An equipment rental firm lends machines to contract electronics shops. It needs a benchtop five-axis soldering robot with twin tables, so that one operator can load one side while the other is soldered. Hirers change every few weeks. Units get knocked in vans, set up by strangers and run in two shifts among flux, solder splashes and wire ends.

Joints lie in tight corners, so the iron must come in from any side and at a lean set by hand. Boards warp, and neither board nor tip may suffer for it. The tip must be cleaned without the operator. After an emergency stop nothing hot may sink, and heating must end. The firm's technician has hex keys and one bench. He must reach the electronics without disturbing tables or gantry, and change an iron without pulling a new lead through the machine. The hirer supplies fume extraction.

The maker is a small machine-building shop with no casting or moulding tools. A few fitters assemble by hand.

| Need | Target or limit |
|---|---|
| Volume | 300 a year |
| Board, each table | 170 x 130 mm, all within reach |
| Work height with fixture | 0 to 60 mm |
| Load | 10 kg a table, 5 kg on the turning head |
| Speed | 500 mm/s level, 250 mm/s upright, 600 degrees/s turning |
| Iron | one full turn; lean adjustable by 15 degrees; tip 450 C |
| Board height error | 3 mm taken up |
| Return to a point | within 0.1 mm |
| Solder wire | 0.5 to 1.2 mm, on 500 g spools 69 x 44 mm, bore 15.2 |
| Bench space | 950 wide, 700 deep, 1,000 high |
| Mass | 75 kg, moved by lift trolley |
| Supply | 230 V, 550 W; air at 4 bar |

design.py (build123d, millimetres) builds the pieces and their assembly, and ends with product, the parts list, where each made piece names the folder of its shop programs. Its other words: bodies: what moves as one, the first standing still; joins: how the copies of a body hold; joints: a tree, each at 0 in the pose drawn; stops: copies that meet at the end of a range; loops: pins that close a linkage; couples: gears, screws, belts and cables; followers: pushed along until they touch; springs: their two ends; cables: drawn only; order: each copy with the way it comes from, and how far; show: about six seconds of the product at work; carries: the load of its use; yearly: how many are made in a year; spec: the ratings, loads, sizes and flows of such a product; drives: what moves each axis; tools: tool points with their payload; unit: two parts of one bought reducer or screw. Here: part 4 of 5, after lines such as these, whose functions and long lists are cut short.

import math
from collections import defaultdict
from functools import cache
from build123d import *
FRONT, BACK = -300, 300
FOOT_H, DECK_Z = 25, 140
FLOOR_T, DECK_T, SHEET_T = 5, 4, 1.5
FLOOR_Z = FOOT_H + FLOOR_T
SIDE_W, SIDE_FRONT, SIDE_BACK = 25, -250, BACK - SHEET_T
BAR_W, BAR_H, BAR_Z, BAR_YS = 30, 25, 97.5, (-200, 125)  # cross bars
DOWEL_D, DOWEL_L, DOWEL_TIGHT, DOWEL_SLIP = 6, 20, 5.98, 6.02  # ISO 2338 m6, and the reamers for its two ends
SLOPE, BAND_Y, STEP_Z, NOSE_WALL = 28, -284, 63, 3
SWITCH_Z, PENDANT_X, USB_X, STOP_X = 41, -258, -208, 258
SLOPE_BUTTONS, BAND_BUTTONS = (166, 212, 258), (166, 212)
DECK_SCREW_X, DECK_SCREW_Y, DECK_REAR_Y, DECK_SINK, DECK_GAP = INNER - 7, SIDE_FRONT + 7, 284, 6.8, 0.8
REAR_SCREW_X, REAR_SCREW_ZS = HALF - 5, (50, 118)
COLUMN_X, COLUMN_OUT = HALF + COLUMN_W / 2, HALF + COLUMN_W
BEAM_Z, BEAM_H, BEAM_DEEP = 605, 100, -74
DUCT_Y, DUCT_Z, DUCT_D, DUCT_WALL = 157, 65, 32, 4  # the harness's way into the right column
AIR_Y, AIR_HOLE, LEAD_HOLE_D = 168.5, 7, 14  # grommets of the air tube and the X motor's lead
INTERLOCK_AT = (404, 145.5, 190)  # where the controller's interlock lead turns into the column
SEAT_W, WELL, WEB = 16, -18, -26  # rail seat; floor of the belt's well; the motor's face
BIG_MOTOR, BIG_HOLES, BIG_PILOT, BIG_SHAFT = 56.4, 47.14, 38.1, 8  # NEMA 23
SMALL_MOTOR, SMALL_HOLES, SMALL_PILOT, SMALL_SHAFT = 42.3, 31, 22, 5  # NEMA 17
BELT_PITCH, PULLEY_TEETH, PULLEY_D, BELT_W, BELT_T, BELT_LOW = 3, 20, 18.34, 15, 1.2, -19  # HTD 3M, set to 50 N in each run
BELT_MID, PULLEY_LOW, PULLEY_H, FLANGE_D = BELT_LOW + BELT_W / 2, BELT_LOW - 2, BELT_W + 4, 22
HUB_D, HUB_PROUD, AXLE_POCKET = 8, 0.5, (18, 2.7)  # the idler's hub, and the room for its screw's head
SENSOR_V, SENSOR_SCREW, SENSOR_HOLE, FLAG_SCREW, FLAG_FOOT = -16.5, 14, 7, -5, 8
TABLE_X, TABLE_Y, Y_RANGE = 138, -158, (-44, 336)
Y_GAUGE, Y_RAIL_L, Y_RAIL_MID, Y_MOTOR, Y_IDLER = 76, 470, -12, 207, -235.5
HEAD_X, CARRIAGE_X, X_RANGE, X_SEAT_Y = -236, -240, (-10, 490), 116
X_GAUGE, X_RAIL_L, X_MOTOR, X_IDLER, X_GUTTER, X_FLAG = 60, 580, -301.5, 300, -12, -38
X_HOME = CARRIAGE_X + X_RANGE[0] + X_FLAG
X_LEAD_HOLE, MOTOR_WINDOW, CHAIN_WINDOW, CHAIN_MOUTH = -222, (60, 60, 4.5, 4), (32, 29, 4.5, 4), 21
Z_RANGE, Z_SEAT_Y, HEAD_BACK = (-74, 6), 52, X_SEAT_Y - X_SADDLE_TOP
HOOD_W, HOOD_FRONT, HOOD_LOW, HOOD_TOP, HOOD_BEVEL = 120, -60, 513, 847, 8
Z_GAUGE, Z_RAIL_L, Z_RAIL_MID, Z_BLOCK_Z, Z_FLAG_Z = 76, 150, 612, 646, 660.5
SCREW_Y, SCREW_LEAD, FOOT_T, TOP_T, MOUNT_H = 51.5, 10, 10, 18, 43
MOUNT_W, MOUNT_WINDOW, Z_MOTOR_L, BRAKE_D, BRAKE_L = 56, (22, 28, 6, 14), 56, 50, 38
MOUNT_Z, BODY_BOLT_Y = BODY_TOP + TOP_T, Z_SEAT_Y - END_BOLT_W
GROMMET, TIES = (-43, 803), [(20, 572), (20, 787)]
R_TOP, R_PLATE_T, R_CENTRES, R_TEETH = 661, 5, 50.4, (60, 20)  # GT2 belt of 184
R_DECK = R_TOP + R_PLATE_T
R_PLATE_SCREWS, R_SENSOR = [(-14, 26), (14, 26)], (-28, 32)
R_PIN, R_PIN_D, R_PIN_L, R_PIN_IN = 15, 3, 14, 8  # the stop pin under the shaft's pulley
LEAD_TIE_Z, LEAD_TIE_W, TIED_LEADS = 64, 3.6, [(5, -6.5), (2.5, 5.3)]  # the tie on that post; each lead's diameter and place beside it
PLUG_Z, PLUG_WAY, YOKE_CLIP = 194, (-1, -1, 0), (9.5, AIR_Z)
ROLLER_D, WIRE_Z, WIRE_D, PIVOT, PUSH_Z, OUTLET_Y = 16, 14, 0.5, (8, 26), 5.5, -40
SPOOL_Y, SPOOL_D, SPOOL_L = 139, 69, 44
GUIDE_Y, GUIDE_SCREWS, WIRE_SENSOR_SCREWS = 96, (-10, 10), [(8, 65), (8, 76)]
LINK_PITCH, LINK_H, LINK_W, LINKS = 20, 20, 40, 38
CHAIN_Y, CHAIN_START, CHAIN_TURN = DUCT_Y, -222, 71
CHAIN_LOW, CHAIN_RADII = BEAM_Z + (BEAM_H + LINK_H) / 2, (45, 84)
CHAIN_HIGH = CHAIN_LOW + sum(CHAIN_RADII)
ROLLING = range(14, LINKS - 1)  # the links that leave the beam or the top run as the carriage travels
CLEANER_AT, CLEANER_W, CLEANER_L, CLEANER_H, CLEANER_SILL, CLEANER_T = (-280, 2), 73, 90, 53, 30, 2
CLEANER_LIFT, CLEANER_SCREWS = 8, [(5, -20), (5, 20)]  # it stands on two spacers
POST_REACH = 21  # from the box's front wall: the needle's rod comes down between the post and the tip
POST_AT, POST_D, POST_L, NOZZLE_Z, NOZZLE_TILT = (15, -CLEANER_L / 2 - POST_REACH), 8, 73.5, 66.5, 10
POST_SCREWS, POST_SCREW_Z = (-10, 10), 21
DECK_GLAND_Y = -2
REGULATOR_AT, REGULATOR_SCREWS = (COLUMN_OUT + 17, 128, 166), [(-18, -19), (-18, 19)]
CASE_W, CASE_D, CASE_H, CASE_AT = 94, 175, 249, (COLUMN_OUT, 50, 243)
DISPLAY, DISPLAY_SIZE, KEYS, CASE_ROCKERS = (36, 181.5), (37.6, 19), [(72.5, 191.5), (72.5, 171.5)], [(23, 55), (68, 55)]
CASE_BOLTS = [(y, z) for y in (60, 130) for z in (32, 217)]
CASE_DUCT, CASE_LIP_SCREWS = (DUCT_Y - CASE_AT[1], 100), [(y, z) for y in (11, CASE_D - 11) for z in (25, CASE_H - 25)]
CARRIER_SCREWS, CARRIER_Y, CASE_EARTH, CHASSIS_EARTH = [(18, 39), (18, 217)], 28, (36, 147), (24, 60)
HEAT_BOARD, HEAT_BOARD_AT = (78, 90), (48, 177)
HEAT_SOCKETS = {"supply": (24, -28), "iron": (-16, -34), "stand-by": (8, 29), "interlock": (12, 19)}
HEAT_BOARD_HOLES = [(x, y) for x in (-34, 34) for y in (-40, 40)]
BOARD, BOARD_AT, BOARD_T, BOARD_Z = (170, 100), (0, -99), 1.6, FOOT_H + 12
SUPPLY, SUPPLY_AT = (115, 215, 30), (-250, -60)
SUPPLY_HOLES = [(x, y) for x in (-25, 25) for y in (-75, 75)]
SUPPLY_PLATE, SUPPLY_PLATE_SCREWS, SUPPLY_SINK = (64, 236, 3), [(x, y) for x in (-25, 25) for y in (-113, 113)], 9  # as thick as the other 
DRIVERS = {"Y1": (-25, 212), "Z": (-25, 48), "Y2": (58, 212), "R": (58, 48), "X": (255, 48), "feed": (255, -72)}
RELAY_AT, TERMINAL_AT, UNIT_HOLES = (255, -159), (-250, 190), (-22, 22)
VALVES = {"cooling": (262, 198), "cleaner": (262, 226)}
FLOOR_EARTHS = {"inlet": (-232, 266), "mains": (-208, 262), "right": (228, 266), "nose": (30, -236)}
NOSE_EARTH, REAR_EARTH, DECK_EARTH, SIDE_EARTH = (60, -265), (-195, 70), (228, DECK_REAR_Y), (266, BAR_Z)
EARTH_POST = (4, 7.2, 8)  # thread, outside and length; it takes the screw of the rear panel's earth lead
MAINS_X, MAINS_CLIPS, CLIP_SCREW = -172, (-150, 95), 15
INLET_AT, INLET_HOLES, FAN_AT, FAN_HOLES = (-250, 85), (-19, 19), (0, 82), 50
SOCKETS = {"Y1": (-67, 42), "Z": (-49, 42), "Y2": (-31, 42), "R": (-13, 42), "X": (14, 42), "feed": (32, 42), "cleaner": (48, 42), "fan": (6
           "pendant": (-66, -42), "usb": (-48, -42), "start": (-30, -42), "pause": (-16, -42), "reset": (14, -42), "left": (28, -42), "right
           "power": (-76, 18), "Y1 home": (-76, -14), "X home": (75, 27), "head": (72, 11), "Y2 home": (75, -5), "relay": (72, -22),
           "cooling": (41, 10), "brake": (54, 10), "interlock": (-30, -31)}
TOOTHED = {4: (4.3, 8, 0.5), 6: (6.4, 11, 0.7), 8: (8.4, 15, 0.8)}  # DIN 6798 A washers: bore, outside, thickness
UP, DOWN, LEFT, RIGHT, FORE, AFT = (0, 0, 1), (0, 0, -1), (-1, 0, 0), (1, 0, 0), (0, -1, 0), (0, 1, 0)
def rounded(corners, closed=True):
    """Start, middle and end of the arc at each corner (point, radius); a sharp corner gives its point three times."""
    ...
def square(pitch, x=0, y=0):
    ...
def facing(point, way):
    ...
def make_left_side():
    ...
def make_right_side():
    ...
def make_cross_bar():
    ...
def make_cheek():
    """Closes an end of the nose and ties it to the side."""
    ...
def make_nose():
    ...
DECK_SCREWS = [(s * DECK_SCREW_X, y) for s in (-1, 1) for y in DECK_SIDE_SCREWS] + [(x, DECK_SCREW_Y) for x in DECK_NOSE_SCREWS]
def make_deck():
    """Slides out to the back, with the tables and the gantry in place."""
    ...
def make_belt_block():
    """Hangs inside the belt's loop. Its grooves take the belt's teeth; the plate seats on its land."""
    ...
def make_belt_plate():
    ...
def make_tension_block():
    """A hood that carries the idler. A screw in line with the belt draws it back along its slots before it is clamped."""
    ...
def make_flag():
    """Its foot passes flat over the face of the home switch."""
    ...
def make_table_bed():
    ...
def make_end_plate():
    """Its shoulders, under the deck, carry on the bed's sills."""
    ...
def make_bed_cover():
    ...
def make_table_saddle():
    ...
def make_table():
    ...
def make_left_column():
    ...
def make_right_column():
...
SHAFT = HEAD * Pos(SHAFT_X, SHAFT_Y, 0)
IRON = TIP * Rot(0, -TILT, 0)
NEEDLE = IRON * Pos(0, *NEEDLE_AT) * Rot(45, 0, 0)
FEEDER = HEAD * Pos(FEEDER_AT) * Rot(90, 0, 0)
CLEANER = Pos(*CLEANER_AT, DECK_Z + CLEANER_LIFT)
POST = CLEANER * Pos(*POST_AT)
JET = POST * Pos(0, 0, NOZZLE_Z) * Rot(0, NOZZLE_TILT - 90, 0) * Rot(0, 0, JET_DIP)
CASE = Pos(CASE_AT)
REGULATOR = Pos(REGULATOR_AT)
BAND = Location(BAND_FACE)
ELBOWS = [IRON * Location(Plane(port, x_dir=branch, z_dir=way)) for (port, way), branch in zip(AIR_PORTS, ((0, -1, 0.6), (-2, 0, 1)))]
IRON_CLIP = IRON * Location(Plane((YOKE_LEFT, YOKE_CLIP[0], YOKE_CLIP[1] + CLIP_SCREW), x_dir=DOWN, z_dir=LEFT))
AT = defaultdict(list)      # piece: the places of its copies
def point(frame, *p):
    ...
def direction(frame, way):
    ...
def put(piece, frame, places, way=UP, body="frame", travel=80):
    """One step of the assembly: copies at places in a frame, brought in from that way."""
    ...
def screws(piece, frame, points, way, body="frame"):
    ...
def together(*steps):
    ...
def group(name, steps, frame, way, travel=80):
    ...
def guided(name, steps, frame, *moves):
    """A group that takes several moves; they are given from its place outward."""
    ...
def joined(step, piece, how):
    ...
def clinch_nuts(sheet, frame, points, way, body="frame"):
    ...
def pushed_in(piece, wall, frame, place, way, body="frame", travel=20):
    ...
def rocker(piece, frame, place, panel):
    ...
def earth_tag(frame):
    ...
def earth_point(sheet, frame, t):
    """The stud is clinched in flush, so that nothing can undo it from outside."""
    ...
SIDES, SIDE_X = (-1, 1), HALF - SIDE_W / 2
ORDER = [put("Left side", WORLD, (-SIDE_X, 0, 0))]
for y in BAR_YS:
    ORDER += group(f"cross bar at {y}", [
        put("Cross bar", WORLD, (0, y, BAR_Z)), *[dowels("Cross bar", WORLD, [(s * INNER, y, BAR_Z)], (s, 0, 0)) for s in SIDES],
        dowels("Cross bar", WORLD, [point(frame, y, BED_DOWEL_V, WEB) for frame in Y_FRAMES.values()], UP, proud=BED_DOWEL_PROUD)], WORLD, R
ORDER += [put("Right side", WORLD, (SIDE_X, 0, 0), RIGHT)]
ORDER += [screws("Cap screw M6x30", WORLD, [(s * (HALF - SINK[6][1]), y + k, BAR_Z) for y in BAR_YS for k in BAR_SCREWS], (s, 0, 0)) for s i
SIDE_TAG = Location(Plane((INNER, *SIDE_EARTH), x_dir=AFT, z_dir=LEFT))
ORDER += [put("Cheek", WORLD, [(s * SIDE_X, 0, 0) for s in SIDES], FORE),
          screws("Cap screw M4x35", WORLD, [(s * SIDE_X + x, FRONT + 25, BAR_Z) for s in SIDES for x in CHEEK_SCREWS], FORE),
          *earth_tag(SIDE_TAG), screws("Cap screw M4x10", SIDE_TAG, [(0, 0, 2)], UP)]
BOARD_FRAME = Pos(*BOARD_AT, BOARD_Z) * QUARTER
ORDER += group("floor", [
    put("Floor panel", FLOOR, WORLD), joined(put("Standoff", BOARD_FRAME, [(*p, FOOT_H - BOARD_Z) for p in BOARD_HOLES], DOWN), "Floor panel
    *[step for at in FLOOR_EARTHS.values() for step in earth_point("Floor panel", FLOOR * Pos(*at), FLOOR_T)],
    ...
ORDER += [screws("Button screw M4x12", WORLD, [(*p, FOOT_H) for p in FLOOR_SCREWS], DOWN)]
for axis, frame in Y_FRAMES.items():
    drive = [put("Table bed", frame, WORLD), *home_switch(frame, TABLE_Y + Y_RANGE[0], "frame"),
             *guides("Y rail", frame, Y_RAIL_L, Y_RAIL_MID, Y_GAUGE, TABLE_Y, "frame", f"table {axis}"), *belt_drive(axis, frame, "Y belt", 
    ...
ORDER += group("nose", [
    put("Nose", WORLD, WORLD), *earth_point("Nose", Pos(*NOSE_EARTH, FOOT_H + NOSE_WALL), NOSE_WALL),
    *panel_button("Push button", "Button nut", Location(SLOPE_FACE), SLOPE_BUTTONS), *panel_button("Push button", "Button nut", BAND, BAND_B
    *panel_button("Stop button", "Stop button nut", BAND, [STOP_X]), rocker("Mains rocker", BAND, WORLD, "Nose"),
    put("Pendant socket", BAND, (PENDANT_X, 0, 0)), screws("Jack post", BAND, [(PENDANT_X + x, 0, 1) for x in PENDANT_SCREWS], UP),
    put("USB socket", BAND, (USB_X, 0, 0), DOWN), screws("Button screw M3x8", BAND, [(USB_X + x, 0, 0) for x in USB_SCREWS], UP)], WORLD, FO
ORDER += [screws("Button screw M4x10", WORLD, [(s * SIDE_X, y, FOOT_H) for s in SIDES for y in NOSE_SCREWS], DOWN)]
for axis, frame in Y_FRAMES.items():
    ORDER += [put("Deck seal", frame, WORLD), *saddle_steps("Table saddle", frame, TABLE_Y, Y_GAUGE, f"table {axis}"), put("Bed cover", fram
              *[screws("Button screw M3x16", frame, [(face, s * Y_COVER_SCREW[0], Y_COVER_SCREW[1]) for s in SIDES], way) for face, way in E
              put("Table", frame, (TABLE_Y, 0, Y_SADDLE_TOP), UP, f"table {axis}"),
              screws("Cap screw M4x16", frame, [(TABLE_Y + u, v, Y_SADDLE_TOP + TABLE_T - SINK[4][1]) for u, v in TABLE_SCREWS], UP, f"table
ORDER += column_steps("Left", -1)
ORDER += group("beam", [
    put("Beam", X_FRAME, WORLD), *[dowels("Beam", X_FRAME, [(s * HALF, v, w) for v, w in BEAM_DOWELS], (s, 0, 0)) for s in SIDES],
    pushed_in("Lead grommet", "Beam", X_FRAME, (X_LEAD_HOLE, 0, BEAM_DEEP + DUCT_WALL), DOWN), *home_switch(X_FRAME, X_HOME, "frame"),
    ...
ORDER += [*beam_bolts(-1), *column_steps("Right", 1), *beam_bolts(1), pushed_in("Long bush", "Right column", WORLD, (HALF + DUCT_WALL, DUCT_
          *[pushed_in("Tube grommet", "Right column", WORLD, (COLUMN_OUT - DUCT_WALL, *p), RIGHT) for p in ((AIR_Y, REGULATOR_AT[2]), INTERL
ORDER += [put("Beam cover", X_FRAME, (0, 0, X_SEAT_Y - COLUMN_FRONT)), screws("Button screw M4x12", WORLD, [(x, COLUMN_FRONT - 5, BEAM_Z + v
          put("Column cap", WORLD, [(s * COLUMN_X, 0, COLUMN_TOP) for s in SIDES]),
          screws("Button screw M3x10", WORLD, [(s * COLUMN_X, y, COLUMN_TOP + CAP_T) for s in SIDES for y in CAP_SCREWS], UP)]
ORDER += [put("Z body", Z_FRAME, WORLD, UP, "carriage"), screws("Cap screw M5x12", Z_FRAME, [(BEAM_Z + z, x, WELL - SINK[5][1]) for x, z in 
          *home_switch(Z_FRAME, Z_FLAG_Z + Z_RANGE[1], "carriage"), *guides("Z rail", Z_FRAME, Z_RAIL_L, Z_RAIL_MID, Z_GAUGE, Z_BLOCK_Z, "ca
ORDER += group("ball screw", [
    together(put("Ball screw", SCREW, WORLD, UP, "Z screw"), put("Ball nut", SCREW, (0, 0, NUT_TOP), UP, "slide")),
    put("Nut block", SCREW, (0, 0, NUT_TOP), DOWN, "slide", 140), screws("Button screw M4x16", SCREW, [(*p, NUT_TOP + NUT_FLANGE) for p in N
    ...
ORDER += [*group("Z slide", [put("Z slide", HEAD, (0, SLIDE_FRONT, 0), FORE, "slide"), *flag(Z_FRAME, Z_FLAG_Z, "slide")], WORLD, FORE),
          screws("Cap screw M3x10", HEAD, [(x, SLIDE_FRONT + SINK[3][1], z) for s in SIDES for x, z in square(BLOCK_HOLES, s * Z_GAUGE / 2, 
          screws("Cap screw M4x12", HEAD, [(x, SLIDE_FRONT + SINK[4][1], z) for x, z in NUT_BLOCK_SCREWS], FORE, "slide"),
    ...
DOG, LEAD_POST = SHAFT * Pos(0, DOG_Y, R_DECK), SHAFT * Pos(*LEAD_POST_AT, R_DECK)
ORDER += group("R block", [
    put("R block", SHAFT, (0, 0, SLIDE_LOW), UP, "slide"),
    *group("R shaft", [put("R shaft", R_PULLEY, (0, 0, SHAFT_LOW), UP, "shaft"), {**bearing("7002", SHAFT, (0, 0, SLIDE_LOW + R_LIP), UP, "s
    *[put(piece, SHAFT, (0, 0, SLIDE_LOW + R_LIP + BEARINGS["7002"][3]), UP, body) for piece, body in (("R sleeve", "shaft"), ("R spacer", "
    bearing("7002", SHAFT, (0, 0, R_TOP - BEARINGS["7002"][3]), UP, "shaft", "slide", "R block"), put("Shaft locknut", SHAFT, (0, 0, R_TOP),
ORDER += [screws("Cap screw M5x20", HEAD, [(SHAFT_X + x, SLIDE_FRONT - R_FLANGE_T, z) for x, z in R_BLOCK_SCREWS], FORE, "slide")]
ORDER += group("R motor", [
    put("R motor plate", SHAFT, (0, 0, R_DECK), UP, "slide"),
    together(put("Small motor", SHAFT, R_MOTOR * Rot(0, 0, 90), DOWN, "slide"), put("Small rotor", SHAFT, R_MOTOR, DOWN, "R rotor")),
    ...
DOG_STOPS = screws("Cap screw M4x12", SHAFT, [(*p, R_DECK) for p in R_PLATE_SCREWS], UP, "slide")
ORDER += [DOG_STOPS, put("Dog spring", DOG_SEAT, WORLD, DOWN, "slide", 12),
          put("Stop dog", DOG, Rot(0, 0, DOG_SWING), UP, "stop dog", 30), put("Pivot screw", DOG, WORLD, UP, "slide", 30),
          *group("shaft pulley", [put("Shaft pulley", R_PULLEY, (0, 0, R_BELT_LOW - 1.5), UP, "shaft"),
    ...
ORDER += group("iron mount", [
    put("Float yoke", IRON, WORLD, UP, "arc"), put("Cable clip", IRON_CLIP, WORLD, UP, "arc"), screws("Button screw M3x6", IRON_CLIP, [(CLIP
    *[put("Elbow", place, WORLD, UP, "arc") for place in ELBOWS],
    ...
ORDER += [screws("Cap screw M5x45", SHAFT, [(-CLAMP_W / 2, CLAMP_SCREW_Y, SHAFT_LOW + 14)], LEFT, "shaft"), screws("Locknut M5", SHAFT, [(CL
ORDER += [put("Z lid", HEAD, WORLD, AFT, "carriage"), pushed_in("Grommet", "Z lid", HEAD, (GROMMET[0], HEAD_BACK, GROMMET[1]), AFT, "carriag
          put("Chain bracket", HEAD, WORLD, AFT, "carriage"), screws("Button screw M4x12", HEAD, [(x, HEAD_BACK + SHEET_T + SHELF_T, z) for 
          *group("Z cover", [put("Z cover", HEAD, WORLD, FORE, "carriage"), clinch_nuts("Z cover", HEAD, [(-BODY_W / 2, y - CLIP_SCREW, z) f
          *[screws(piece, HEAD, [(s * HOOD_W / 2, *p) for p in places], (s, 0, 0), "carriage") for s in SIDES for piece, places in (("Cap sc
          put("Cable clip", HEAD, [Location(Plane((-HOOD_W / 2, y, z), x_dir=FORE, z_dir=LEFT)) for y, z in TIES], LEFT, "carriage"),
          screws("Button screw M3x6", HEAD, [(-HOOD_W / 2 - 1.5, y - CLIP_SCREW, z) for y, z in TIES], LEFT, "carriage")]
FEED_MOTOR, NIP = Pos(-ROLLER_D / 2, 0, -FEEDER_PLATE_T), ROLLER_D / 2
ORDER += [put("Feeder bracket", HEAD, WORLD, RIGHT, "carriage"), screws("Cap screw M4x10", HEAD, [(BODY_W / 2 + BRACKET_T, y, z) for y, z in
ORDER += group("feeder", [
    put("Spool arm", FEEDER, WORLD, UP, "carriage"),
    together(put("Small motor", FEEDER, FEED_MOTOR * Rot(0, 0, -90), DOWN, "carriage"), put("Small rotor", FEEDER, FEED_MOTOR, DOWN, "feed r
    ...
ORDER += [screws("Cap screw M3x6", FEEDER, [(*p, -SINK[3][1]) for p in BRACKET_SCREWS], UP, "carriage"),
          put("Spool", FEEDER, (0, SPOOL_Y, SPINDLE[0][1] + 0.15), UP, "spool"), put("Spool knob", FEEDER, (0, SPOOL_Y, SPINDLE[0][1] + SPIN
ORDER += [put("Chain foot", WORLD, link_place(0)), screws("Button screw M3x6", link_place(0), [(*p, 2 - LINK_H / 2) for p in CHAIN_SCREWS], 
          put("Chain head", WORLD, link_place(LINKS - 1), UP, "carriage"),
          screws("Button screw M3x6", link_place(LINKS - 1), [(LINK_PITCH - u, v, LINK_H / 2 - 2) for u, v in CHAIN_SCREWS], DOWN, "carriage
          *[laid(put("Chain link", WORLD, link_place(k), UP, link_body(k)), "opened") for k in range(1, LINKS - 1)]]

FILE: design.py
# Filter-regulator and temperature controller
HEATER_BOARD = CASE * Pos(HEAT_BOARD_AT[0], CARRIER_Y + SHEET_T - 20, HEAT_BOARD_AT[1]) * Rot(90, 0, 0)
HEATER_SUPPLY = CASE * Location(Plane((CASE_W - SHEET_T, CASE_D / 2, CASE_H / 2), x_dir=AFT, z_dir=LEFT))
CHASSIS_STUD = CASE * Location(Plane((CHASSIS_EARTH[0], CASE_D - SHEET_T, CHASSIS_EARTH[1]), x_dir=RIGHT, z_dir=FORE))
ORDER += [together(put("Regulator body", REGULATOR, WORLD, RIGHT), put("Regulator knob", REGULATOR, (0, 0, 15)), put("Regulator bowl", REGULATOR, (0, 0, -15)),
                   put("Regulator gauge", REGULATOR, facing((14, 4, 10), RIGHT)), put("Air inlet", REGULATOR, facing((14, -5.5, -4), RIGHT))),
          screws("Button screw M4x10", REGULATOR, [(-14, *p) for p in REGULATOR_SCREWS], RIGHT)]
ORDER += group("controller", [
    put("Controller chassis", CASE, WORLD), clinch_nuts("Controller chassis", CASE, [(CASE_W - 2 * SHEET_T, *p) for p in CASE_LIP_SCREWS], LEFT), *earth_point("Controller chassis", CHASSIS_STUD, SHEET_T),
    *[rocker("Small rocker", CASE * Rot(90, 0, 0), p, "Controller chassis") for p in CASE_ROCKERS],
    *group("heater board", [
        put("Board carrier", CASE, WORLD), clinch_nuts("Board carrier", CASE, [(2 * SHEET_T, *p) for p in CARRIER_SCREWS], RIGHT),
        joined(put("Long standoff", HEATER_BOARD, [(*p, -20) for p in HEAT_BOARD_HOLES], DOWN), "Board carrier", "press"),
        put("Heater board", HEATER_BOARD, WORLD),
        *[joined(put(piece, HEATER_BOARD, [(x - HEAT_BOARD_AT[0], z - HEAT_BOARD_AT[1], BOARD_T) for x, z in places]), "Heater board", "solder") for piece, places in (("Display", [DISPLAY]), ("Key", KEYS))],
        screws("Button screw M3x6", HEATER_BOARD, [(*p, BOARD_T) for p in HEAT_BOARD_HOLES], UP)], WORLD, AFT, 30),
    screws("Button screw M3x6", CASE, [(0, y, z) for y, z in CARRIER_SCREWS], LEFT)], WORLD, RIGHT)
ORDER += [screws("Button screw M5x10", CASE, [(SHEET_T, y, z) for y, z in CASE_BOLTS], RIGHT),
          pushed_in("Short bush", "Right column", CASE, (-DUCT_WALL, *CASE_DUCT), RIGHT),
          *group("controller hood", [put("Controller hood", CASE, WORLD), *earth_point("Controller hood", CASE * Pos(*CASE_EARTH, SHEET_T), SHEET_T),
                                     pushed_in("Sheet grommet", "Controller hood", WORLD, (*INTERLOCK_AT[:2], CASE_AT[2] + SHEET_T), DOWN), put("Heater supply", HEATER_SUPPLY, WORLD, travel=110),
                                     screws("Button screw M4x6", HEATER_SUPPLY, [(*p, -SHEET_T) for p in SUPPLY_HOLES], DOWN)], WORLD, RIGHT, 110),
          screws("Button screw M3x6", CASE, [(CASE_W, y, z) for y, z in CASE_LIP_SCREWS], RIGHT)]

# The deck slides in from the back once the base is wired, and is pressed down onto its seals
DECK_TAG = Pos(*DECK_EARTH, DECK_Z - DECK_T) * Rot(180, 0, 0)
ORDER += [*guided("deck", [put("Deck", WORLD, (0, 0, DECK_Z - DECK_T)), *earth_tag(DECK_TAG), screws("Button screw M4x6", DECK_TAG, [(0, 0, 2)], UP)], WORLD, (0, 0, 4), (0, BACK - FRONT, 0)),
          screws("Sunk screw M3x8", WORLD, [(*p, DECK_Z) for p in DECK_SCREWS], UP)]

# The tip cleaner
ORDER += [put("Cleaner spacer", CLEANER, [(*p, -CLEANER_LIFT) for p in CLEANER_SCREWS], travel=20)]
ORDER += group("cleaner", [
    put("Cleaner box", CLEANER, WORLD), joined(put("Cleaner felt", CLEANER, WORLD, AFT), "Cleaner box", "glue"), put("Post block", POST, (0, 0, POST_SCREW_Z), FORE),
    screws("Button screw M3x35", POST, [(x, -8, POST_SCREW_Z) for x in POST_SCREWS], FORE), screws("Nut M3", POST, [(x, POST_REACH + CLEANER_T, POST_SCREW_Z) for x in POST_SCREWS], AFT),
    put("Nozzle post", POST, WORLD), screws("Set screw M3x4", POST, [(0, -POST_D / 2 - 4, POST_SCREW_Z)], FORE),
    put("Nozzle", JET, WORLD), screws("Set screw M3x4", POST, [(0, 0, NOZZLE_Z + 6.73)], UP), put("Straight fitting", JET, (0, 0, 28.5))], WORLD, UP, 30)
ORDER += [put("Button screw M3x16", CLEANER, [(*p, CLEANER_T) for p in CLEANER_SCREWS]), joined(put("Cleaner wool", CLEANER, WORLD, travel=60), "Cleaner box", "rests"),
          put("Tube gland", WORLD, (2.5 - SIDE_X, DECK_GLAND_Y, DECK_Z), travel=20)]

# The rear panel
REAR = Location(Plane((0, BACK, 0), x_dir=LEFT, z_dir=AFT))
REAR_TAG = Location(Plane((REAR_EARTH[0], BACK - EARTH_POST[2], REAR_EARTH[1]), x_dir=RIGHT, z_dir=FORE))
ORDER += group("rear panel", [
    put("Rear panel", WORLD, (0, BACK, 0)), joined(put("Earth post", REAR_TAG, (0, 0, -EARTH_POST[2]), DOWN, travel=20), "Rear panel", "press"),
    *earth_tag(REAR_TAG), screws("Button screw M4x6", REAR_TAG, [(0, 0, 2)], UP), put("Mains inlet", REAR, (-INLET_AT[0], INLET_AT[1], 0)),
    screws("Button screw M3x8", WORLD, [(INLET_AT[0] + x, BACK + 3, INLET_AT[1]) for x in INLET_HOLES], AFT),
    screws("Nut M3", WORLD, [(INLET_AT[0] + x, SIDE_BACK, INLET_AT[1]) for x in INLET_HOLES], FORE),
    put("Fan", REAR, (-FAN_AT[0], FAN_AT[1], -SHEET_T - 15), DOWN), screws("Button screw M4x25", WORLD, [(x, BACK, z) for x, z in square(FAN_HOLES, *FAN_AT)], AFT),
    screws("Locknut M4", WORLD, [(x, SIDE_BACK - 15, z) for x, z in square(FAN_HOLES, *FAN_AT)], FORE)], WORLD, AFT)
ORDER += [screws("Button screw M4x10", WORLD, [(s * REAR_SCREW_X, BACK, z) for s in SIDES for z in REAR_SCREW_ZS], AFT),
          screws("Button screw M3x6", WORLD, [(s * TABLE_X, DECK_REAR_Y, DECK_Z + SHEET_T) for s in SIDES], UP),
          put("Pendant plug", BAND, (PENDANT_X, 0, 0))]


# ================================================================ Cables and tubes
def course(body, d, *corners, radius=None):
    """Stations along straight runs on one body, with a bend of 3.3 diameters at each corner."""
    points = [Vector(*p) for p in corners]
    ways = [(b - a).normalized() for a, b in zip(points, points[1:])]
    bends = [0, *[0 if a.get_angle(b) < 1 else radius or 3.3 * d for a, b in zip(ways, ways[1:])], 0]
    stations = []
    for (start, _, end), before, after in zip(rounded(list(zip(points, bends)), closed=False), ways[:1] + ways, ways + ways[-1:]):
        for p, way in ((start, before), (end, after)):
            if not stations or (p - Vector(*stations[-1][1])).length > 1:
                stations.append([body, list(p), list(way)])
    return stations


def station(body, p, way):
    return [[body, list(p), list(Vector(*way).normalized())]]


def cable(d, finish, *stretches):
    return {"d": d, "finish": finish, "through": [s for stretch in stretches for s in stretch]}


def wire(d, finish, *corners):
    return cable(d, finish, course("frame", d, *corners))


def pair(*corners):
    """Both leads of a switch or a load, side by side."""
    return [wire(2, finish, *[(x + 1.1 * s, y, z + 1.1 * s * (0 < k < len(corners) - 1)) for k, (x, y, z) in enumerate(corners)]) for s, finish in ((-1, RED), (1, BLACK))]


def over(a, b, z, *between):
    """Up from one terminal, across at height z, and down onto the other."""
    return [a, (*a[:2], z), *[(*p, z) for p in between], (*b[:2], z), b]


def socket(name, shift=0):
    return point(BOARD_FRAME, SOCKETS[name][0] + shift, SOCKETS[name][1], BOARD_T)


def driver(axis, along):
    return DRIVERS[axis][0] - 31, DRIVERS[axis][1] + along, FLOOR_Z + 20


def supply(x):
    return SUPPLY_AT[0] + x, SUPPLY_AT[1] + SUPPLY[1] / 2 - 7, FLOOR_Z + SUPPLY_PLATE[2] + 16


def unit(at, x, y, z):
    return at[0] + x, at[1] + y, FLOOR_Z + z


def floor_tag(name, x, y, z):
    """Up from the tag on one of the floor's earth studs."""
    return [unit(FLOOR_EARTHS[name], x, y, height) for height in (1.5, z)]


def duct(row, file, top=None):
    """One lane through the right side and up the column."""
    x, y, z = COLUMN_X + 5 * row, DUCT_Y + 7 * file, DUCT_Z - 2.5 - 5 * row
    return [(292, y, z), (x, y, z), (x, y, top or BEAM_Z + 4 + 5 * row)]


def to_duct(start, z, row, file, top=None):
    return [start, (*start[:2], z), (256, 96 + 7 * file, z), *duct(row, file, top)]


def to_head(d, corners, row, file):
    """On along the beam and through the drag chain, in its outer (-1) or inner (1) row."""
    x, y = CHAIN_START - 20.5 - 3.5 * row, DUCT_Y + 7 * file
    z = CHAIN_LOW + 3.2 * row
    stations = course("frame", d, *corners, (x, y, corners[-1][2]), (x, y, z), (CHAIN_START + 20, y, z))
    for k in range(ROLLING[0] - 1, LINKS):
        stations += station(link_body(k), point(link_place(k), LINK_PITCH / 2, 7 * file, 3.2 * row), direction(link_place(k), RIGHT))
    return stations


def to_iron(*corners):
    """From inside the controller, up the column and through chain and spiral wrap to the iron's plug."""
    top = duct(1, 0)[-1]
    return to_head(5, [*corners, (400, DUCT_Y, 346), (*top[:2], 346), top], -1, 0) + BUNDLE + IRON_LEAD


def to_elbow(file, s):
    """From one of the cooling valve's two outlets, up that side of the duct, to the end of the spiral wrap."""
    x, y, z = unit(VALVES["cooling"], -16, -4 * s, 12)
    lane = x - 22.5 + 2.5 * s
    return to_head(4, [(x, y, z), (lane, y, z), (lane, DUCT_Y + 7 * s, z), *duct(1, s)], -1, file) + BUNDLE


def into(elbow):
    return [s for x in (18, 8) for s in station("arc", point(elbow, x, 0, 8.5), direction(elbow, LEFT))]


def along_floor(x, z, end):
    """Through the clips that keep the mains leads apart from the rest."""
    return [(MAINS_X + x, y, FLOOR_Z + z) for y in (140, end)]


def slack(beside):
    """An S-bend under the Z cover, which opens as the slide goes down, and ends in the tie on the lead post."""
    x, y, z = point(LEAD_POST, 0, beside, LEAD_TIE_Z)
    return (station("carriage", (HEAD_X + 22, y, 779), DOWN) + station("carriage", (HEAD_X, y, 758), (-1, 0, -0.2))
            + station("slide", (x, y, z + LEAD_TIE_W / 2), DOWN) + station("slide", (x, y, z - LEAD_TIE_W / 2), DOWN))


def from_front(d, start, name, z=64):
    x, y, low = start
    return wire(d, GREY, start, (x, y + 14, low), (x, -200, z), (*socket(name)[:2], z), socket(name))


BLACK, GREY, RED, WHITE, BLUE, BROWN, EARTH = "black rubber", "grey plastic", "red plastic", "white plastic", "blue plastic", "brown plastic", "green plastic"
SIGNAL, POWER, MOTOR = -35, 10, 38  # terminals along a driver
CHAIN_OUT, GROMMET_X = chain_pins(0)[-1].real - 5, HEAD_X + GROMMET[0]
INNER_ROW, OUTER_ROW, TIE_X = CHAIN_HIGH - 3.2, CHAIN_HIGH + 3.2, HEAD_X - HOOD_W / 2 - 9
LOOP_R, LOOP_BACK, CROSS_Y = 43, 220, 146  # the bundle's loop, and the lane across the base
CLIP_IN, CLIP_OUT = [point(IRON_CLIP, 0, y, 9) for y in (-14, 4)]
# Between the cover's lower clip and the clip on the yoke the bundle hangs in a loop of 500 under the beam, enough for Z, R and tilt at their ends.
BUNDLE = (course("carriage", 14, (-262, DUCT_Y, OUTER_ROW), (-333, DUCT_Y, 812), (-337, 78, 860), (TIE_X, 20, 840), (TIE_X, 20, 568))
          + course("carriage", 14, (TIE_X, 20, 568), (TIE_X, 20, 522), (-312, 100, 522), radius=LOOP_R)[1:]
          + course("slide", 14, (-312, 100, 522), (-321, LOOP_BACK, 522), (-321, LOOP_BACK, 428), (CLIP_IN[0], 30, CLIP_IN[2]), radius=LOOP_R)[1:-1]
          + station("arc", CLIP_IN, FORE) + station("arc", CLIP_OUT, FORE))
FEED_TUBE = (station("carriage", point(FEEDER, 0, OUTLET_Y - 6, WIRE_Z), DOWN) + station("carriage", point(FEEDER, 0, OUTLET_Y - 16, WIRE_Z), DOWN)
             + station("carriage", (-104, -35, 469), (0.33, -0.9, -1)) + station("slide", (-83, -125, 401), (-0.05, -1, -1)) + station("slide", (-130, -165, 363), (-1, -0.3, -0.35))
             + station("iron", (-226, -135, 331), (-1, 0.8, -0.2)) + station("iron", point(NEEDLE, 0, 0, 23), direction(NEEDLE, DOWN)) + station("iron", point(NEEDLE, 0, 0, 13), direction(NEEDLE, DOWN)))
PLUG_MOUTH = IRON * facing((0, 0, PLUG_Z), PLUG_WAY)
IRON_LEAD = station("iron", point(PLUG_MOUTH, 0, 0, 14), direction(PLUG_MOUTH, DOWN))
Z_SOCKETS = (HEAD_X, SCREW_Y - BIG_MOTOR / 2 - 6)
Z_MOTOR_BACK, Z_SWITCH_TAIL = MOUNT_Z + MOUNT_H + Z_MOTOR_L, Z_FLAG_Z + Z_RANGE[1] + 19.5
ROCKER_BACK = (0, BAND_Y + 17, SWITCH_Z)

# Supply rails
#   230 V, 3 A: fused, filtered inlet - red rocker - terminal block - drive supply, and by the controller's left rocker the heater supply.
#   Earth: the inlet's earth has a stud of its own on the bare floor. Three more studs there bond rear panel, nose, deck and right side, and by the terminal block
#     the drive supply, the controller's hood and chassis, the heater supply and the iron. Toothed washers carry it on from the sides to columns and beam.
#   24 V, 14.6 A, drive supply: motion board (1 A, with fan, valves, brake and switches) and, through the stop relay, six drivers (X, Y1, Y2, Z 3 A peak; R, feed 1.7 A; 9 A drawn at most).
#   24 V, 8.8 A, heater supply: heater board (8 A fuse, cut-off relay, MOSFET) - plug - iron, 150 W, with its thermocouple in the same lead. The right rocker selects stand-by.
#   5 V, 1 A and 3.3 V, made on the motion board: step and direction outputs, pendant, USB port, controller.
# Each motor has its driver, each driver its socket on the motion board; five home switches, the wire sensor, five buttons and the heater's "ready" go to that board's inputs.
# The mushroom button lies in the stop relay's coil circuit, and its second contact tells the board. The relay's three contacts cut the drivers; the Z brake, which then holds,
# and the cleaner's valve; and, by the interlock lead, the coil of the heater's cut-off relay.
# Air, 4 bar: filter-regulator - two valves. One pulses the cleaner's jet; the other stays open while the iron is hot and feeds the two throttled jets that cool its handle.
# A lead of several cores is drawn as one cable
CABLES = [
    wire(6, BROWN, (INLET_AT[0] + 6, BACK - 45, 78), (INLET_AT[0] + 6, 232, 78), *along_floor(-3.1, 7.5, -228), (-7, -228, SWITCH_Z), (-7, *ROCKER_BACK[1:])),
    wire(6, BROWN, unit(TERMINAL_AT, 10, -12, 14), unit(TERMINAL_AT, 10, -12, 50), *along_floor(3.1, 7.5, -221), (7, -221, SWITCH_Z), (7, *ROCKER_BACK[1:])),
    wire(6, BROWN, *over(unit(TERMINAL_AT, -10, -12, 14), supply(-30), 74)),
    wire(3, EARTH, *floor_tag("inlet", 0, -7, 24), (INLET_AT[0] - 6, 232, 60), (INLET_AT[0] - 6, 232, 90), (INLET_AT[0] - 6, BACK - 45, 90)),
    wire(3, EARTH, *over(floor_tag("mains", 0, -7, 0)[0], unit(TERMINAL_AT, -10, 12, 14), 60)),
    wire(3, EARTH, *floor_tag("mains", 0, 7, 33), point(REAR_TAG, 0, -7, 1.5)),
    wire(3, EARTH, *over(floor_tag("nose", 7, 0, 0)[0], (NOSE_EARTH[0], NOSE_EARTH[1] + 7, FOOT_H + NOSE_WALL + 1.5), 50)),
    wire(3, EARTH, *floor_tag("right", 7, 0, BAR_Z - FLOOR_Z - 7), point(SIDE_TAG, 0, 7, 1.5)),
    wire(3, EARTH, *floor_tag("right", -7, 0, 25), unit(FLOOR_EARTHS["right"], -45, 0, 50), *[point(DECK_TAG, -7, 0, z) for z in (28, 1.5)]),
    wire(5, BROWN, unit(TERMINAL_AT, 10, 12, 14), unit(TERMINAL_AT, 10, 12, 38), (-180, CROSS_Y, 58), (200, CROSS_Y, 58), *duct(1, 0, 340.5), (395, DUCT_Y, 340.5), (392, 110, 302), point(CASE, 20, 17, 59)),
    wire(3, EARTH, unit(TERMINAL_AT, -2, 12, 14), unit(TERMINAL_AT, -2, 12, 46), (-180, CROSS_Y, 62), (200, CROSS_Y, 62), *duct(1, 0.6, 340.5), point(CASE, CASE_EARTH[0], CASE_DUCT[0] + 4, 97.5),
         point(CASE, CASE_EARTH[0], CASE_EARTH[1] - 7, 25), point(CASE, CASE_EARTH[0], CASE_EARTH[1] - 7, 3)),
    wire(3, EARTH, *[point(CASE, CASE_EARTH[0] + 7, CASE_EARTH[1], z) for z in (3, 24.5)], point(HEATER_SUPPLY, 40, 100, 40), point(HEATER_SUPPLY, 40, 100, 16)),
    wire(3, EARTH, *[point(CASE, CASE_EARTH[0] - 7, CASE_EARTH[1], z) for z in (3, CHASSIS_EARTH[1] - 7)], point(CHASSIS_STUD, 0, -7, 1.5)),
    wire(4, BROWN, point(CASE, 26, 17, 51), point(CASE, 26, 50, 51), point(HEATER_SUPPLY, -30, 100, 50), point(HEATER_SUPPLY, -30, 100, 16)),
    wire(5, RED, point(HEATER_SUPPLY, 30, 100, 16), point(HEATER_SUPPLY, 30, 100, 42), point(HEATER_BOARD, 2, -100, -15), point(HEATER_BOARD, 24, -50, -15),
         point(HEATER_BOARD, *HEAT_SOCKETS["supply"], 0)),
    *pair(point(CASE, 68, 17, 55), point(CASE, 68, 25, 55), point(CASE, 56, 25, 75), point(CASE, 56, 40, 100), point(CASE, 56, 40, 206), point(HEATER_BOARD, *HEAT_SOCKETS["stand-by"], 0)),
    wire(4, BLACK, *to_duct(socket("interlock"), 72, 0, -1.65, 110), (COLUMN_X - 5, *INTERLOCK_AT[1:]), INTERLOCK_AT, (*INTERLOCK_AT[:2], 270), point(HEATER_BOARD, *HEAT_SOCKETS["interlock"], -70),
         point(HEATER_BOARD, *HEAT_SOCKETS["interlock"], 0)),
    wire(6, RED, *over(supply(40), unit(RELAY_AT, 28, 0, 22), 102)),
    wire(4, RED, *over(supply(20), socket("power"), 80)),
    *[wire(5, RED, *over(unit(RELAY_AT, -28, 5 * k - 12.5, 22), driver(axis, POWER), 81)) for k, axis in enumerate(("Z", "R", "Y1", "Y2", "X", "feed"))],
    *[wire(4, GREY, *over(socket(axis), driver(axis, SIGNAL), 68 + 4 * (k % 2))) for k, axis in enumerate(DRIVERS)],
    wire(4, GREY, *over(socket("relay"), unit(RELAY_AT, 28, 9, 22), 94)),
    wire(3, RED, (STOP_X + 3, BAND_Y + 32, SWITCH_Z), (STOP_X + 3, -225, SWITCH_Z + 3), unit(RELAY_AT, 28, -9, 42), unit(RELAY_AT, 28, -9, 22)),
    from_front(4, (STOP_X - 3, BAND_Y + 32, SWITCH_Z), "stop"), from_front(4, (PENDANT_X, BAND_Y + 12, SWITCH_Z), "pendant", 72), from_front(4, (USB_X, BAND_Y + 28, SWITCH_Z), "usb", 78),
    *[from_front(4, (x, BAND_Y + 15, SWITCH_Z), name, 58) for x, name in zip(BAND_BUTTONS, ("left", "right"))],
    *[wire(4, GREY, (x, -277, 113.5), (x, -277, 76), (socket(name)[0], -230, 76), (*socket(name)[:2], 76), socket(name)) for x, name in zip(SLOPE_BUTTONS, ("start", "pause", "reset"))],
    *[lead for name, at in VALVES.items() for lead in pair(socket(name), (*socket(name)[:2], 76), (220, 160, 76), unit(at, -28, -8, 74), unit(at, 0, 0, 74), unit(at, 0, 0, 62))],
    *pair(socket("fan"), (*socket("fan")[:2], 70), (20, 240, 70), (FAN_AT[0] + 28, SIDE_BACK - 15, FAN_AT[1] - 17)),
    *[wire(5, BLACK, driver(axis, MOTOR), (*driver(axis, MOTOR)[:2], 72), (s * (TABLE_X - 45), 130, 72), (s * TABLE_X, 118, 44), (s * TABLE_X, Y_MOTOR - BIG_MOTOR / 2 - 6, 44)) for axis, s in (("Y1", -1), ("Y2", 1))],
    *[wire(2.5, GREY, *[point(frame, TABLE_Y + Y_RANGE[0] + u, SENSOR_V, w) for u, w in ((22, WELL + 3), (35, WELL + 3), (35, -40))], (*socket(f"{axis} home")[:2], 92), socket(f"{axis} home"))
      for axis, frame in Y_FRAMES.items()],
    wire(5, BLACK, *to_duct(driver("X", MOTOR), 74, -1, 0), (X_LEAD_HOLE, DUCT_Y, BEAM_Z), (X_LEAD_HOLE, 208, BEAM_Z), (X_MOTOR + BIG_MOTOR / 2 + 6, 208, BEAM_Z)),
    wire(2.5, GREY, *to_duct(socket("X home"), 66, -1, -1), (300, DUCT_Y - 7, BEAM_Z - 1),
         *[point(X_FRAME, X_HOME + u, SENSOR_V, w) for u, w in ((35, -36), (35, WELL + 3), (22, WELL + 3))]),
    cable(5, BLACK, to_head(5, to_duct(driver("Z", MOTOR), 78, 0, -1), 1, -1),
          course("carriage", 5, (CHAIN_OUT, DUCT_Y - 7, INNER_ROW), (GROMMET_X + 4, DUCT_Y - 7, 800), (GROMMET_X + 4, -12, 800), (HEAD_X, -12, Z_MOTOR_BACK - 10), (*Z_SOCKETS, Z_MOTOR_BACK - 10))),
    cable(2.5, RED, to_head(2.5, to_duct(socket("brake"), 70, 0, 1.6), 1, 1.6),
          course("carriage", 2.5, (CHAIN_OUT, DUCT_Y + 11.2, INNER_ROW), (GROMMET_X, DUCT_Y + 11.2, 804), (GROMMET_X, 60, 804), (GROMMET_X, -5, Z_MOTOR_BACK + 14), (HEAD_X, -5, Z_MOTOR_BACK + 14),
                 (*Z_SOCKETS, Z_MOTOR_BACK + 14))),
    cable(5, BLACK, to_head(5, to_duct(driver("R", MOTOR), 78, 0, 0), 1, 0),
          course("carriage", 5, (CHAIN_OUT, DUCT_Y, INNER_ROW), (GROMMET_X - 3, DUCT_Y, 799), (GROMMET_X - 3, -40, 799), (HEAD_X, -40, 799)),
          slack(TIED_LEADS[0][1]), station("slide", (-240, -44, 706), RIGHT), station("slide", point(SHAFT, R_CENTRES, -27, 675), DOWN), station("slide", point(SHAFT, R_CENTRES, -27, R_TOP - 27), DOWN)),
    cable(5, BLACK, to_head(5, to_duct(driver("feed", MOTOR), 78, 0, 1), 1, 1),
          course("carriage", 5, (CHAIN_OUT, DUCT_Y + 7, INNER_ROW), (-258, DUCT_Y + 7, INNER_ROW), (-258, 105, INNER_ROW), (-136.5, 105, INNER_ROW), point(FEEDER, -NIP, 120, -38), point(FEEDER, -NIP, 30.2, -38))),
    cable(2.5, GREY, to_head(2.5, to_duct(socket("head", -4), 70, -1, 0.65), -1, 0.65),
          course("carriage", 2.5, (CHAIN_OUT, DUCT_Y + 4.5, OUTER_ROW), (GROMMET_X + 3, DUCT_Y + 4.5, 807), (GROMMET_X + 3, 10, 807), (HEAD_X + 53, 10, 740), (HEAD_X + 53, 31, 720),
                 (HEAD_X + 53, 31, Z_SWITCH_TAIL), (HEAD_X - SENSOR_V, 31, Z_SWITCH_TAIL), point(Z_FRAME, Z_SWITCH_TAIL, SENSOR_V, WELL + 4))),
    cable(2.5, GREY, to_head(2.5, to_duct(socket("head"), 70, -1, 1), -1, 1),
          course("carriage", 2.5, (CHAIN_OUT, DUCT_Y + 7, OUTER_ROW), (GROMMET_X - 3, DUCT_Y + 7, 807), (GROMMET_X - 3, -28, 807), (HEAD_X, -28, 803)),
          slack(TIED_LEADS[1][1]), *[station("slide", point(SHAFT, R_SENSOR[0], R_SENSOR[1] - 20.5, R_DECK + z), DOWN) for z in (26, 4)]),
    cable(2.5, BLACK, to_head(2.5, to_duct(socket("head", 4), 70, -1, 1.35), -1, 1.35),
          course("carriage", 2.5, (CHAIN_OUT, DUCT_Y + 9.5, OUTER_ROW), (-250, DUCT_Y + 9.5, OUTER_ROW), (-250, 98, OUTER_ROW), (-168, 98, OUTER_ROW), (-168, 60, 715), (-169, 19, 712),
                 point(FEEDER, -40.5, 70, 9), point(FEEDER, -30, 70, 9))),
    cable(5, BLACK, to_iron(point(HEATER_BOARD, *HEAT_SOCKETS["iron"], 0), point(HEATER_BOARD, *HEAT_SOCKETS["iron"], -55))),
    cable(1.5, EARTH, to_iron(point(CHASSIS_STUD, 0, 7, 1.5), point(CHASSIS_STUD, 0, 7, 100), point(CASE, 36, 70, 103))),  # the earth core of the iron's lead
    cable(14, BLACK, BUNDLE),  # spiral wrap
    wire(4, BLUE, point(REGULATOR, 0, 8, 0), (REGULATOR_AT[0], AIR_Y, REGULATOR_AT[2]), (COLUMN_X - 5, AIR_Y, REGULATOR_AT[2]), (COLUMN_X - 5, AIR_Y, DUCT_Z - 2.5), (292, AIR_Y, DUCT_Z - 2.5),
         (VALVES["cooling"][0], AIR_Y, FLOOR_Z + 20), unit(VALVES["cooling"], 0, -14, 20)),
    cable(4, WHITE, course("frame", 4, unit(VALVES["cleaner"], -16, 0, 20), unit(VALVES["cleaner"], -62, 0, 20), (200, CROSS_Y, 90), (-270, CROSS_Y, 90), (-285, CROSS_Y, 62), (-285, 90, 70), (-285, DECK_GLAND_Y, 116), (2.5 - SIDE_X, DECK_GLAND_Y, 116),
                           (2.5 - SIDE_X, DECK_GLAND_Y, 160)),
          station("frame", (-347, -32, 210), (-0.35, -0.7, 0.8)), station("frame", (-343, -61, 231), (0.8, -0.6, 0.1)), station("frame", point(JET, 0, 0, 47), direction(JET, DOWN)), station("frame", point(JET, 0, 0, 34), direction(JET, DOWN))),
    cable(4, WHITE, to_elbow(-1, 1), station("arc", point(IRON, -28, -18, 196), direction(IRON, (1, -0.3, -0.1))), into(ELBOWS[1])),
    cable(4, WHITE, to_elbow(-1.65, -1), station("arc", point(IRON, -62, -30, 194), direction(IRON, (-0.3, -1, 0.2))), station("arc", point(IRON, -54, -48, 206), direction(IRON, (1, 0, 0.6))), into(ELBOWS[0])),
    cable(5, BLACK, station("frame", (PENDANT_X, BAND_Y - 31, SWITCH_Z), FORE), station("frame", (PENDANT_X + 14, BAND_Y - 86, SWITCH_Z - 7), (0.4, -1, -0.25))),  # to the teach pendant
    cable(3, WHITE, FEED_TUBE),  # PTFE guide tube
    cable(WIRE_D, "tin", station("carriage", point(FEEDER, -22, SPOOL_Y - 19, WIRE_Z), direction(FEEDER, (0.7, -0.7, 0))), station("carriage", point(FEEDER, 0, GUIDE_Y + 5, WIRE_Z), DOWN), FEED_TUBE,
          station("iron", point(NEEDLE, 0, 0, -31.5), direction(NEEDLE, DOWN))),
]


if __name__ == "__main__":
    assembly = Compound(children=[
        AT["Left side"][0] * make_left_side(),  # Left side-1
        *[at * piece for piece in [make_cross_bar()] for at in AT["Cross bar"]],  # Cross bar
        *[at * piece for piece in [dowel(DOWEL_D, DOWEL_L)] for at in AT["Dowel"]],  # Dowel
        AT["Right side"][0] * make_right_side(),  # Right side-1
        *[at * piece for piece in [cap_screw(6, 30)] for at in AT["Cap screw M6x30"]],  # Cap screw M6x30
        *[at * piece for piece in [make_cheek()] for at in AT["Cheek"]],  # Cheek
        *[at * piece for piece in [cap_screw(4, 35)] for at in AT["Cap screw M4x35"]],  # Cap screw M4x35
        *[at * piece for piece in [make_table_bed()] for at in AT["Table bed"]],  # Table bed
        *[at * piece for piece in [cap_screw(5, 20)] for at in AT["Cap screw M5x20"]],  # Cap screw M5x20
        *[at * piece for piece in [rail(Y_RAIL_L)] for at in AT["Y rail"]],  # Y rail
        *[at * piece for piece in [cap_screw(3, 12)] for at in AT["Cap screw M3x12"]],  # Cap screw M3x12
        *[at * piece for piece in [make_rail_block()] for at in AT["Rail block"]],  # Rail block
        *[at * piece for piece in [make_home_switch()] for at in AT["Home switch"]],  # Home switch
        *[at * piece for piece in [button_screw(3, 10)] for at in AT["Button screw M3x10"]],  # Button screw M3x10
        *[at * piece for piece in [big_motor(76)] for at in AT["Axis motor"]],  # Axis motor
        *[at * piece for piece in [rotor(BIG_SHAFT, 39.9)] for at in AT["Axis rotor"]],  # Axis rotor
        *[at * piece for piece in [make_axis_pulley()] for at in AT["Axis pulley"]],  # Axis pulley
        *[at * piece for piece in [set_screw(4, 4)] for at in AT["Set screw M4x4"]],  # Set screw M4x4
        *[at * piece for piece in [cap_screw(4, 10)] for at in AT["Cap screw M4x10"]],  # Cap screw M4x10
        *[at * piece for piece in [make_tension_block()] for at in AT["Tension block"]],  # Tension block
        *[at * piece for piece in [ring(5, HUB_D, PULLEY_H + 2 * HUB_PROUD)] for at in AT["Idler hub"]],  # Idler hub
        *[at * piece for piece in [make_idler()] for at in AT["Idler"]],  # Idler
        *[at * piece for piece in [button_screw(5, 30)] for at in AT["Button screw M5x30"]],  # Button screw M5x30
        *[at * piece for piece in [cap_screw(4, 20)] for at in AT["Cap screw M4x20"]],  # Cap screw M4x20
        *[at * piece for piece in [cap_screw(4, 30)] for at in AT["Cap screw M4x30"]],  # Cap screw M4x30
        *[at * piece for piece in [belt(Y_MOTOR - Y_IDLER, PULLEY_D, PULLEY_D, BELT_T, BELT_W)] for at in AT["Y belt"]],  # Y belt
        *[at * piece for piece in [make_belt_block()] for at in AT["Belt block"]],  # Belt block
        *[at * piece for piece in [make_belt_plate()] for at in AT["Belt plate"]],  # Belt plate
        *[at * piece for piece in [button_screw(3, 12)] for at in AT["Button screw M3x12"]],  # Button screw M3x12
        *[at * piece for piece in [cap_screw(4, 12)] for at in AT["Cap screw M4x12"]],  # Cap screw M4x12
        *[at * piece for piece in [make_end_plate()] for at in AT["End plate"]],  # End plate
        *[at * piece for piece in [cap_screw(5, 16)] for at in AT["Cap screw M5x16"]],  # Cap screw M5x16
        *[at * piece for piece in [make_buffer()] for at in AT["Buffer"]],  # Buffer
        *[at * piece for piece in [button_screw(4, 8)] for at in AT["Button screw M4x8"]],  # Button screw M4x8
        *[at * piece for piece in [button_screw(4, 16)] for at in AT["Button screw M4x16"]],  # Button screw M4x16
        AT["Nose"][0] * make_nose(),  # Nose-1
        *[at * piece for piece in [make_earth_stud()] for at in AT["Earth stud"]],  # Earth stud
        AT["Earth post"][0] * ring(*EARTH_POST),  # Earth post-1

        *[at * piece for piece in [ring(*TOOTHED[4])] for at in AT["Toothed washer"]],  # Toothed washer
        *[at * piece for piece in [ring(4.3, 18, 1)] for at in AT["Earth lug"]],  # Earth lug
        *[at * piece for piece in [nut(4, 7, 3.2)] for at in AT["Nut M4"]],  # Nut M4
        *[at * piece for piece in [make_push_button()] for at in AT["Push button"]],  # Push button
        *[at * piece for piece in [nut(19, 22, 3)] for at in AT["Button nut"]],  # Button nut
        AT["Stop button"][0] * make_stop_button(),  # Stop button-1
        AT["Stop button nut"][0] * nut(16, 19, 3),  # Stop button nut-1
        AT["Mains rocker"][0] * rocker_frame(31, 26, 27.8, 21.8, NOSE_WALL),  # Mains rocker-1
        AT["Mains rocker paddle"][0] * paddle(22, 18),  # Mains rocker paddle-1
        AT["Pendant socket"][0] * make_pendant_socket(),  # Pendant socket-1
        *[at * piece for piece in [make_jack_post()] for at in AT["Jack post"]],  # Jack post
        AT["USB socket"][0] * make_usb_socket(),  # USB socket-1
        *[at * piece for piece in [button_screw(3, 8)] for at in AT["Button screw M3x8"]],  # Button screw M3x8
        *[at * piece for piece in [button_screw(4, 10)] for at in AT["Button screw M4x10"]],  # Button screw M4x10
        AT["Deck"][0] * make_deck(),  # Deck-1
        *[at * piece for piece in [make_deck_seal()] for at in AT["Deck seal"]],  # Deck seal
        *[at * piece for piece in [sunk_screw(3, 8)] for at in AT["Sunk screw M3x8"]],  # Sunk screw M3x8
        *[at * piece for piece in [make_table_saddle()] for at in AT["Table saddle"]],  # Table saddle
        *[at * piece for piece in [make_flag()] for at in AT["Flag"]],  # Flag
        *[at * piece for piece in [button_screw(3, 6)] for at in AT["Button screw M3x6"]],  # Button screw M3x6
        *[at * piece for piece in [cap_screw(3, 8)] for at in AT["Cap screw M3x8"]],  # Cap screw M3x8
        *[at * piece for piece in [make_bed_cover()] for at in AT["Bed cover"]],  # Bed cover
        *[at * piece for piece in [button_screw(3, 16)] for at in AT["Button screw M3x16"]],  # Button screw M3x16
        *[at * piece for piece in [make_table()] for at in AT["Table"]],  # Table
        *[at * piece for piece in [cap_screw(4, 16)] for at in AT["Cap screw M4x16"]],  # Cap screw M4x16
        AT["Cleaner box"][0] * make_cleaner_box(),  # Cleaner box-1
        *[at * piece for piece in [ring(3.2, 10, CLEANER_LIFT)] for at in AT["Cleaner spacer"]],  # Cleaner spacer
        AT["Cleaner felt"][0] * make_cleaner_felt(),  # Cleaner felt-1
        AT["Cleaner wool"][0] * make_cleaner_wool(),  # Cleaner wool-1
        AT["Post block"][0] * make_post_block(),  # Post block-1
        *[at * piece for piece in [button_screw(3, 35)] for at in AT["Button screw M3x35"]],  # Button screw M3x35
        *[at * piece for piece in [nut(3, 5.5, 2.4)] for at in AT["Nut M3"]],  # Nut M3
        AT["Nozzle post"][0] * make_nozzle_post(),  # Nozzle post-1
        *[at * piece for piece in [set_screw(3, 4)] for at in AT["Set screw M3x4"]],  # Set screw M3x4
        AT["Nozzle"][0] * make_nozzle(),  # Nozzle-1
        AT["Straight fitting"][0] * fitting(5, 4, 2.5),  # Straight fitting-1
        AT["Tube gland"][0] * fitting(8, 9, 4.1),  # Tube gland-1
        AT["Left column"][0] * make_left_column(),  # Left column-1
        *[at * piece for piece in [ring(*TOOTHED[8])] for at in AT["Toothed washer M8"]],  # Toothed washer M8
        *[at * piece for piece in [ring(*TOOTHED[6])] for at in AT["Toothed washer M6"]],  # Toothed washer M6
        *[at * piece for piece in [button_screw(8, 40)] for at in AT["Button screw M8x40"]],  # Button screw M8x40
        AT["Right column"][0] * make_right_column(),  # Right column-1
        AT["Long bush"][0] * grommet(DUCT_D, 28, SIDE_W + DUCT_WALL),  # Long bush-1
        *[at * piece for piece in [grommet(AIR_HOLE, 4.2, DUCT_WALL)] for at in AT["Tube grommet"]],  # Tube grommet
        AT["Beam"][0] * make_beam(),  # Beam-1
        AT["Lead grommet"][0] * grommet(LEAD_HOLE_D, 10, DUCT_WALL),  # Lead grommet-1
        *[at * piece for piece in [rail(X_RAIL_L)] for at in AT["X rail"]],  # X rail
        *[at * piece for piece in [make_stop_plate()] for at in AT["Stop plate"]],  # Stop plate
        AT["X belt"][0] * belt(X_IDLER - X_MOTOR, PULLEY_D, PULLEY_D, BELT_T, BELT_W),  # X belt-1
        AT["Carriage"][0] * make_carriage(),  # Carriage-1
        *[at * piece for piece in [button_screw(6, 40)] for at in AT["Button screw M6x40"]],  # Button screw M6x40
        AT["Beam cover"][0] * make_beam_cover(),  # Beam cover-1
        *[at * piece for piece in [button_screw(4, 12)] for at in AT["Button screw M4x12"]],  # Button screw M4x12
        *[at * piece for piece in [make_column_cap()] for at in AT["Column cap"]],  # Column cap
        AT["Z body"][0] * make_z_body(),  # Z body-1
        *[at * piece for piece in [cap_screw(5, 12)] for at in AT["Cap screw M5x12"]],  # Cap screw M5x12
        *[at * piece for piece in [rail(Z_RAIL_L)] for at in AT["Z rail"]],  # Z rail
        AT["Ball screw"][0] * make_ball_screw(),  # Ball screw-1
        AT["Ball nut"][0] * make_ball_nut(),  # Ball nut-1
        AT["Nut block"][0] * make_nut_block(),  # Nut block-1
        AT["Z bearing plate"][0] * make_z_bearing_plate(),  # Z bearing plate-1
        *[at * piece for piece in [inner_ring("608")] for at in AT["Bearing 608 inner"]],  # Bearing 608 inner
        *[at * piece for piece in [outer_ring("608")] for at in AT["Bearing 608 outer"]],  # Bearing 608 outer
        AT["Screw locknut"][0] * nut(8, 13, 4),  # Screw locknut-1
        *[at * piece for piece in [cap_screw(5, 30)] for at in AT["Cap screw M5x30"]],  # Cap screw M5x30
        AT["Z motor mount"][0] * make_z_motor_mount(),  # Z motor mount-1
        AT["Coupling"][0] * make_coupling(),  # Coupling-1
        AT["Z motor"][0] * big_motor(Z_MOTOR_L, BRAKE_L),  # Z motor-1
        AT["Z rotor"][0] * rotor(BIG_SHAFT, 39.9),  # Z rotor-1
        *[at * piece for piece in [cap_screw(4, 60)] for at in AT["Cap screw M4x60"]],  # Cap screw M4x60
        AT["Z slide"][0] * make_z_slide(),  # Z slide-1
        *[at * piece for piece in [cap_screw(3, 10)] for at in AT["Cap screw M3x10"]],  # Cap screw M3x10
        AT["R block"][0] * make_r_block(),  # R block-1
        AT["R shaft"][0] * make_r_shaft(),  # R shaft-1
        *[at * piece for piece in [inner_ring("7002")] for at in AT["Bearing 7002 inner"]],  # Bearing 7002 inner
        *[at * piece for piece in [outer_ring("7002")] for at in AT["Bearing 7002 outer"]],  # Bearing 7002 outer
        AT["R sleeve"][0] * make_r_sleeve(),  # R sleeve-1
        AT["R spacer"][0] * make_r_spacer(),  # R spacer-1
        AT["Shaft locknut"][0] * nut(15, 20, 5),  # Shaft locknut-1
        AT["R motor plate"][0] * make_r_motor_plate(),  # R motor plate-1
        *[at * piece for piece in [make_small_motor()] for at in AT["Small motor"]],  # Small motor
        *[at * piece for piece in [rotor(SMALL_SHAFT, 29.9)] for at in AT["Small rotor"]],  # Small rotor
        AT["Motor pulley"][0] * make_motor_pulley(),  # Motor pulley-1
        *[at * piece for piece in [set_screw(3, 6)] for at in AT["Set screw M3x6"]],  # Set screw M3x6
        AT["Dog spring"][0] * make_dog_spring(),  # Dog spring-1
        AT["Stop dog"][0] * make_stop_dog(),  # Stop dog-1
        AT["Shaft pulley"][0] * make_shaft_pulley(),  # Shaft pulley-1
        AT["Stop pin"][0] * dowel(R_PIN_D, R_PIN_L),  # Stop pin-1
        AT["Set screw M4x6"][0] * set_screw(4, 6),  # Set screw M4x6-1
        *[at * piece for piece in [cap_screw(3, 6)] for at in AT["Cap screw M3x6"]],  # Cap screw M3x6
        AT["R belt"][0] * belt(R_CENTRES, *R_PULLEYS, 0.8, 9),  # R belt-1
        AT["Lead post"][0] * make_lead_post(),  # Lead post-1
        AT["Cable tie"][0] * make_cable_tie(),  # Cable tie-1
        AT["Z foot"][0] * make_z_foot(),  # Z foot-1
        AT["Bump pad"][0] * make_bump_pad(),  # Bump pad-1
        AT["Float yoke"][0] * make_float_yoke(),  # Float yoke-1
        *[at * piece for piece in [make_elbow()] for at in AT["Elbow"]],  # Elbow
        AT["Iron holder"][0] * make_iron_holder(),  # Iron holder-1
        AT["Float rail"][0] * make_float_rail(),  # Float rail-1
        AT["Float block"][0] * make_float_block(),  # Float block-1
        AT["Float plate"][0] * make_float_plate(),  # Float plate-1
        AT["Spring barrel"][0] * make_spring_barrel(),  # Spring barrel-1
        AT["Float screw"][0] * cap_screw(4, 35),  # Float screw-1
        AT["Float spring"][0] * make_float_spring(),  # Float spring-1
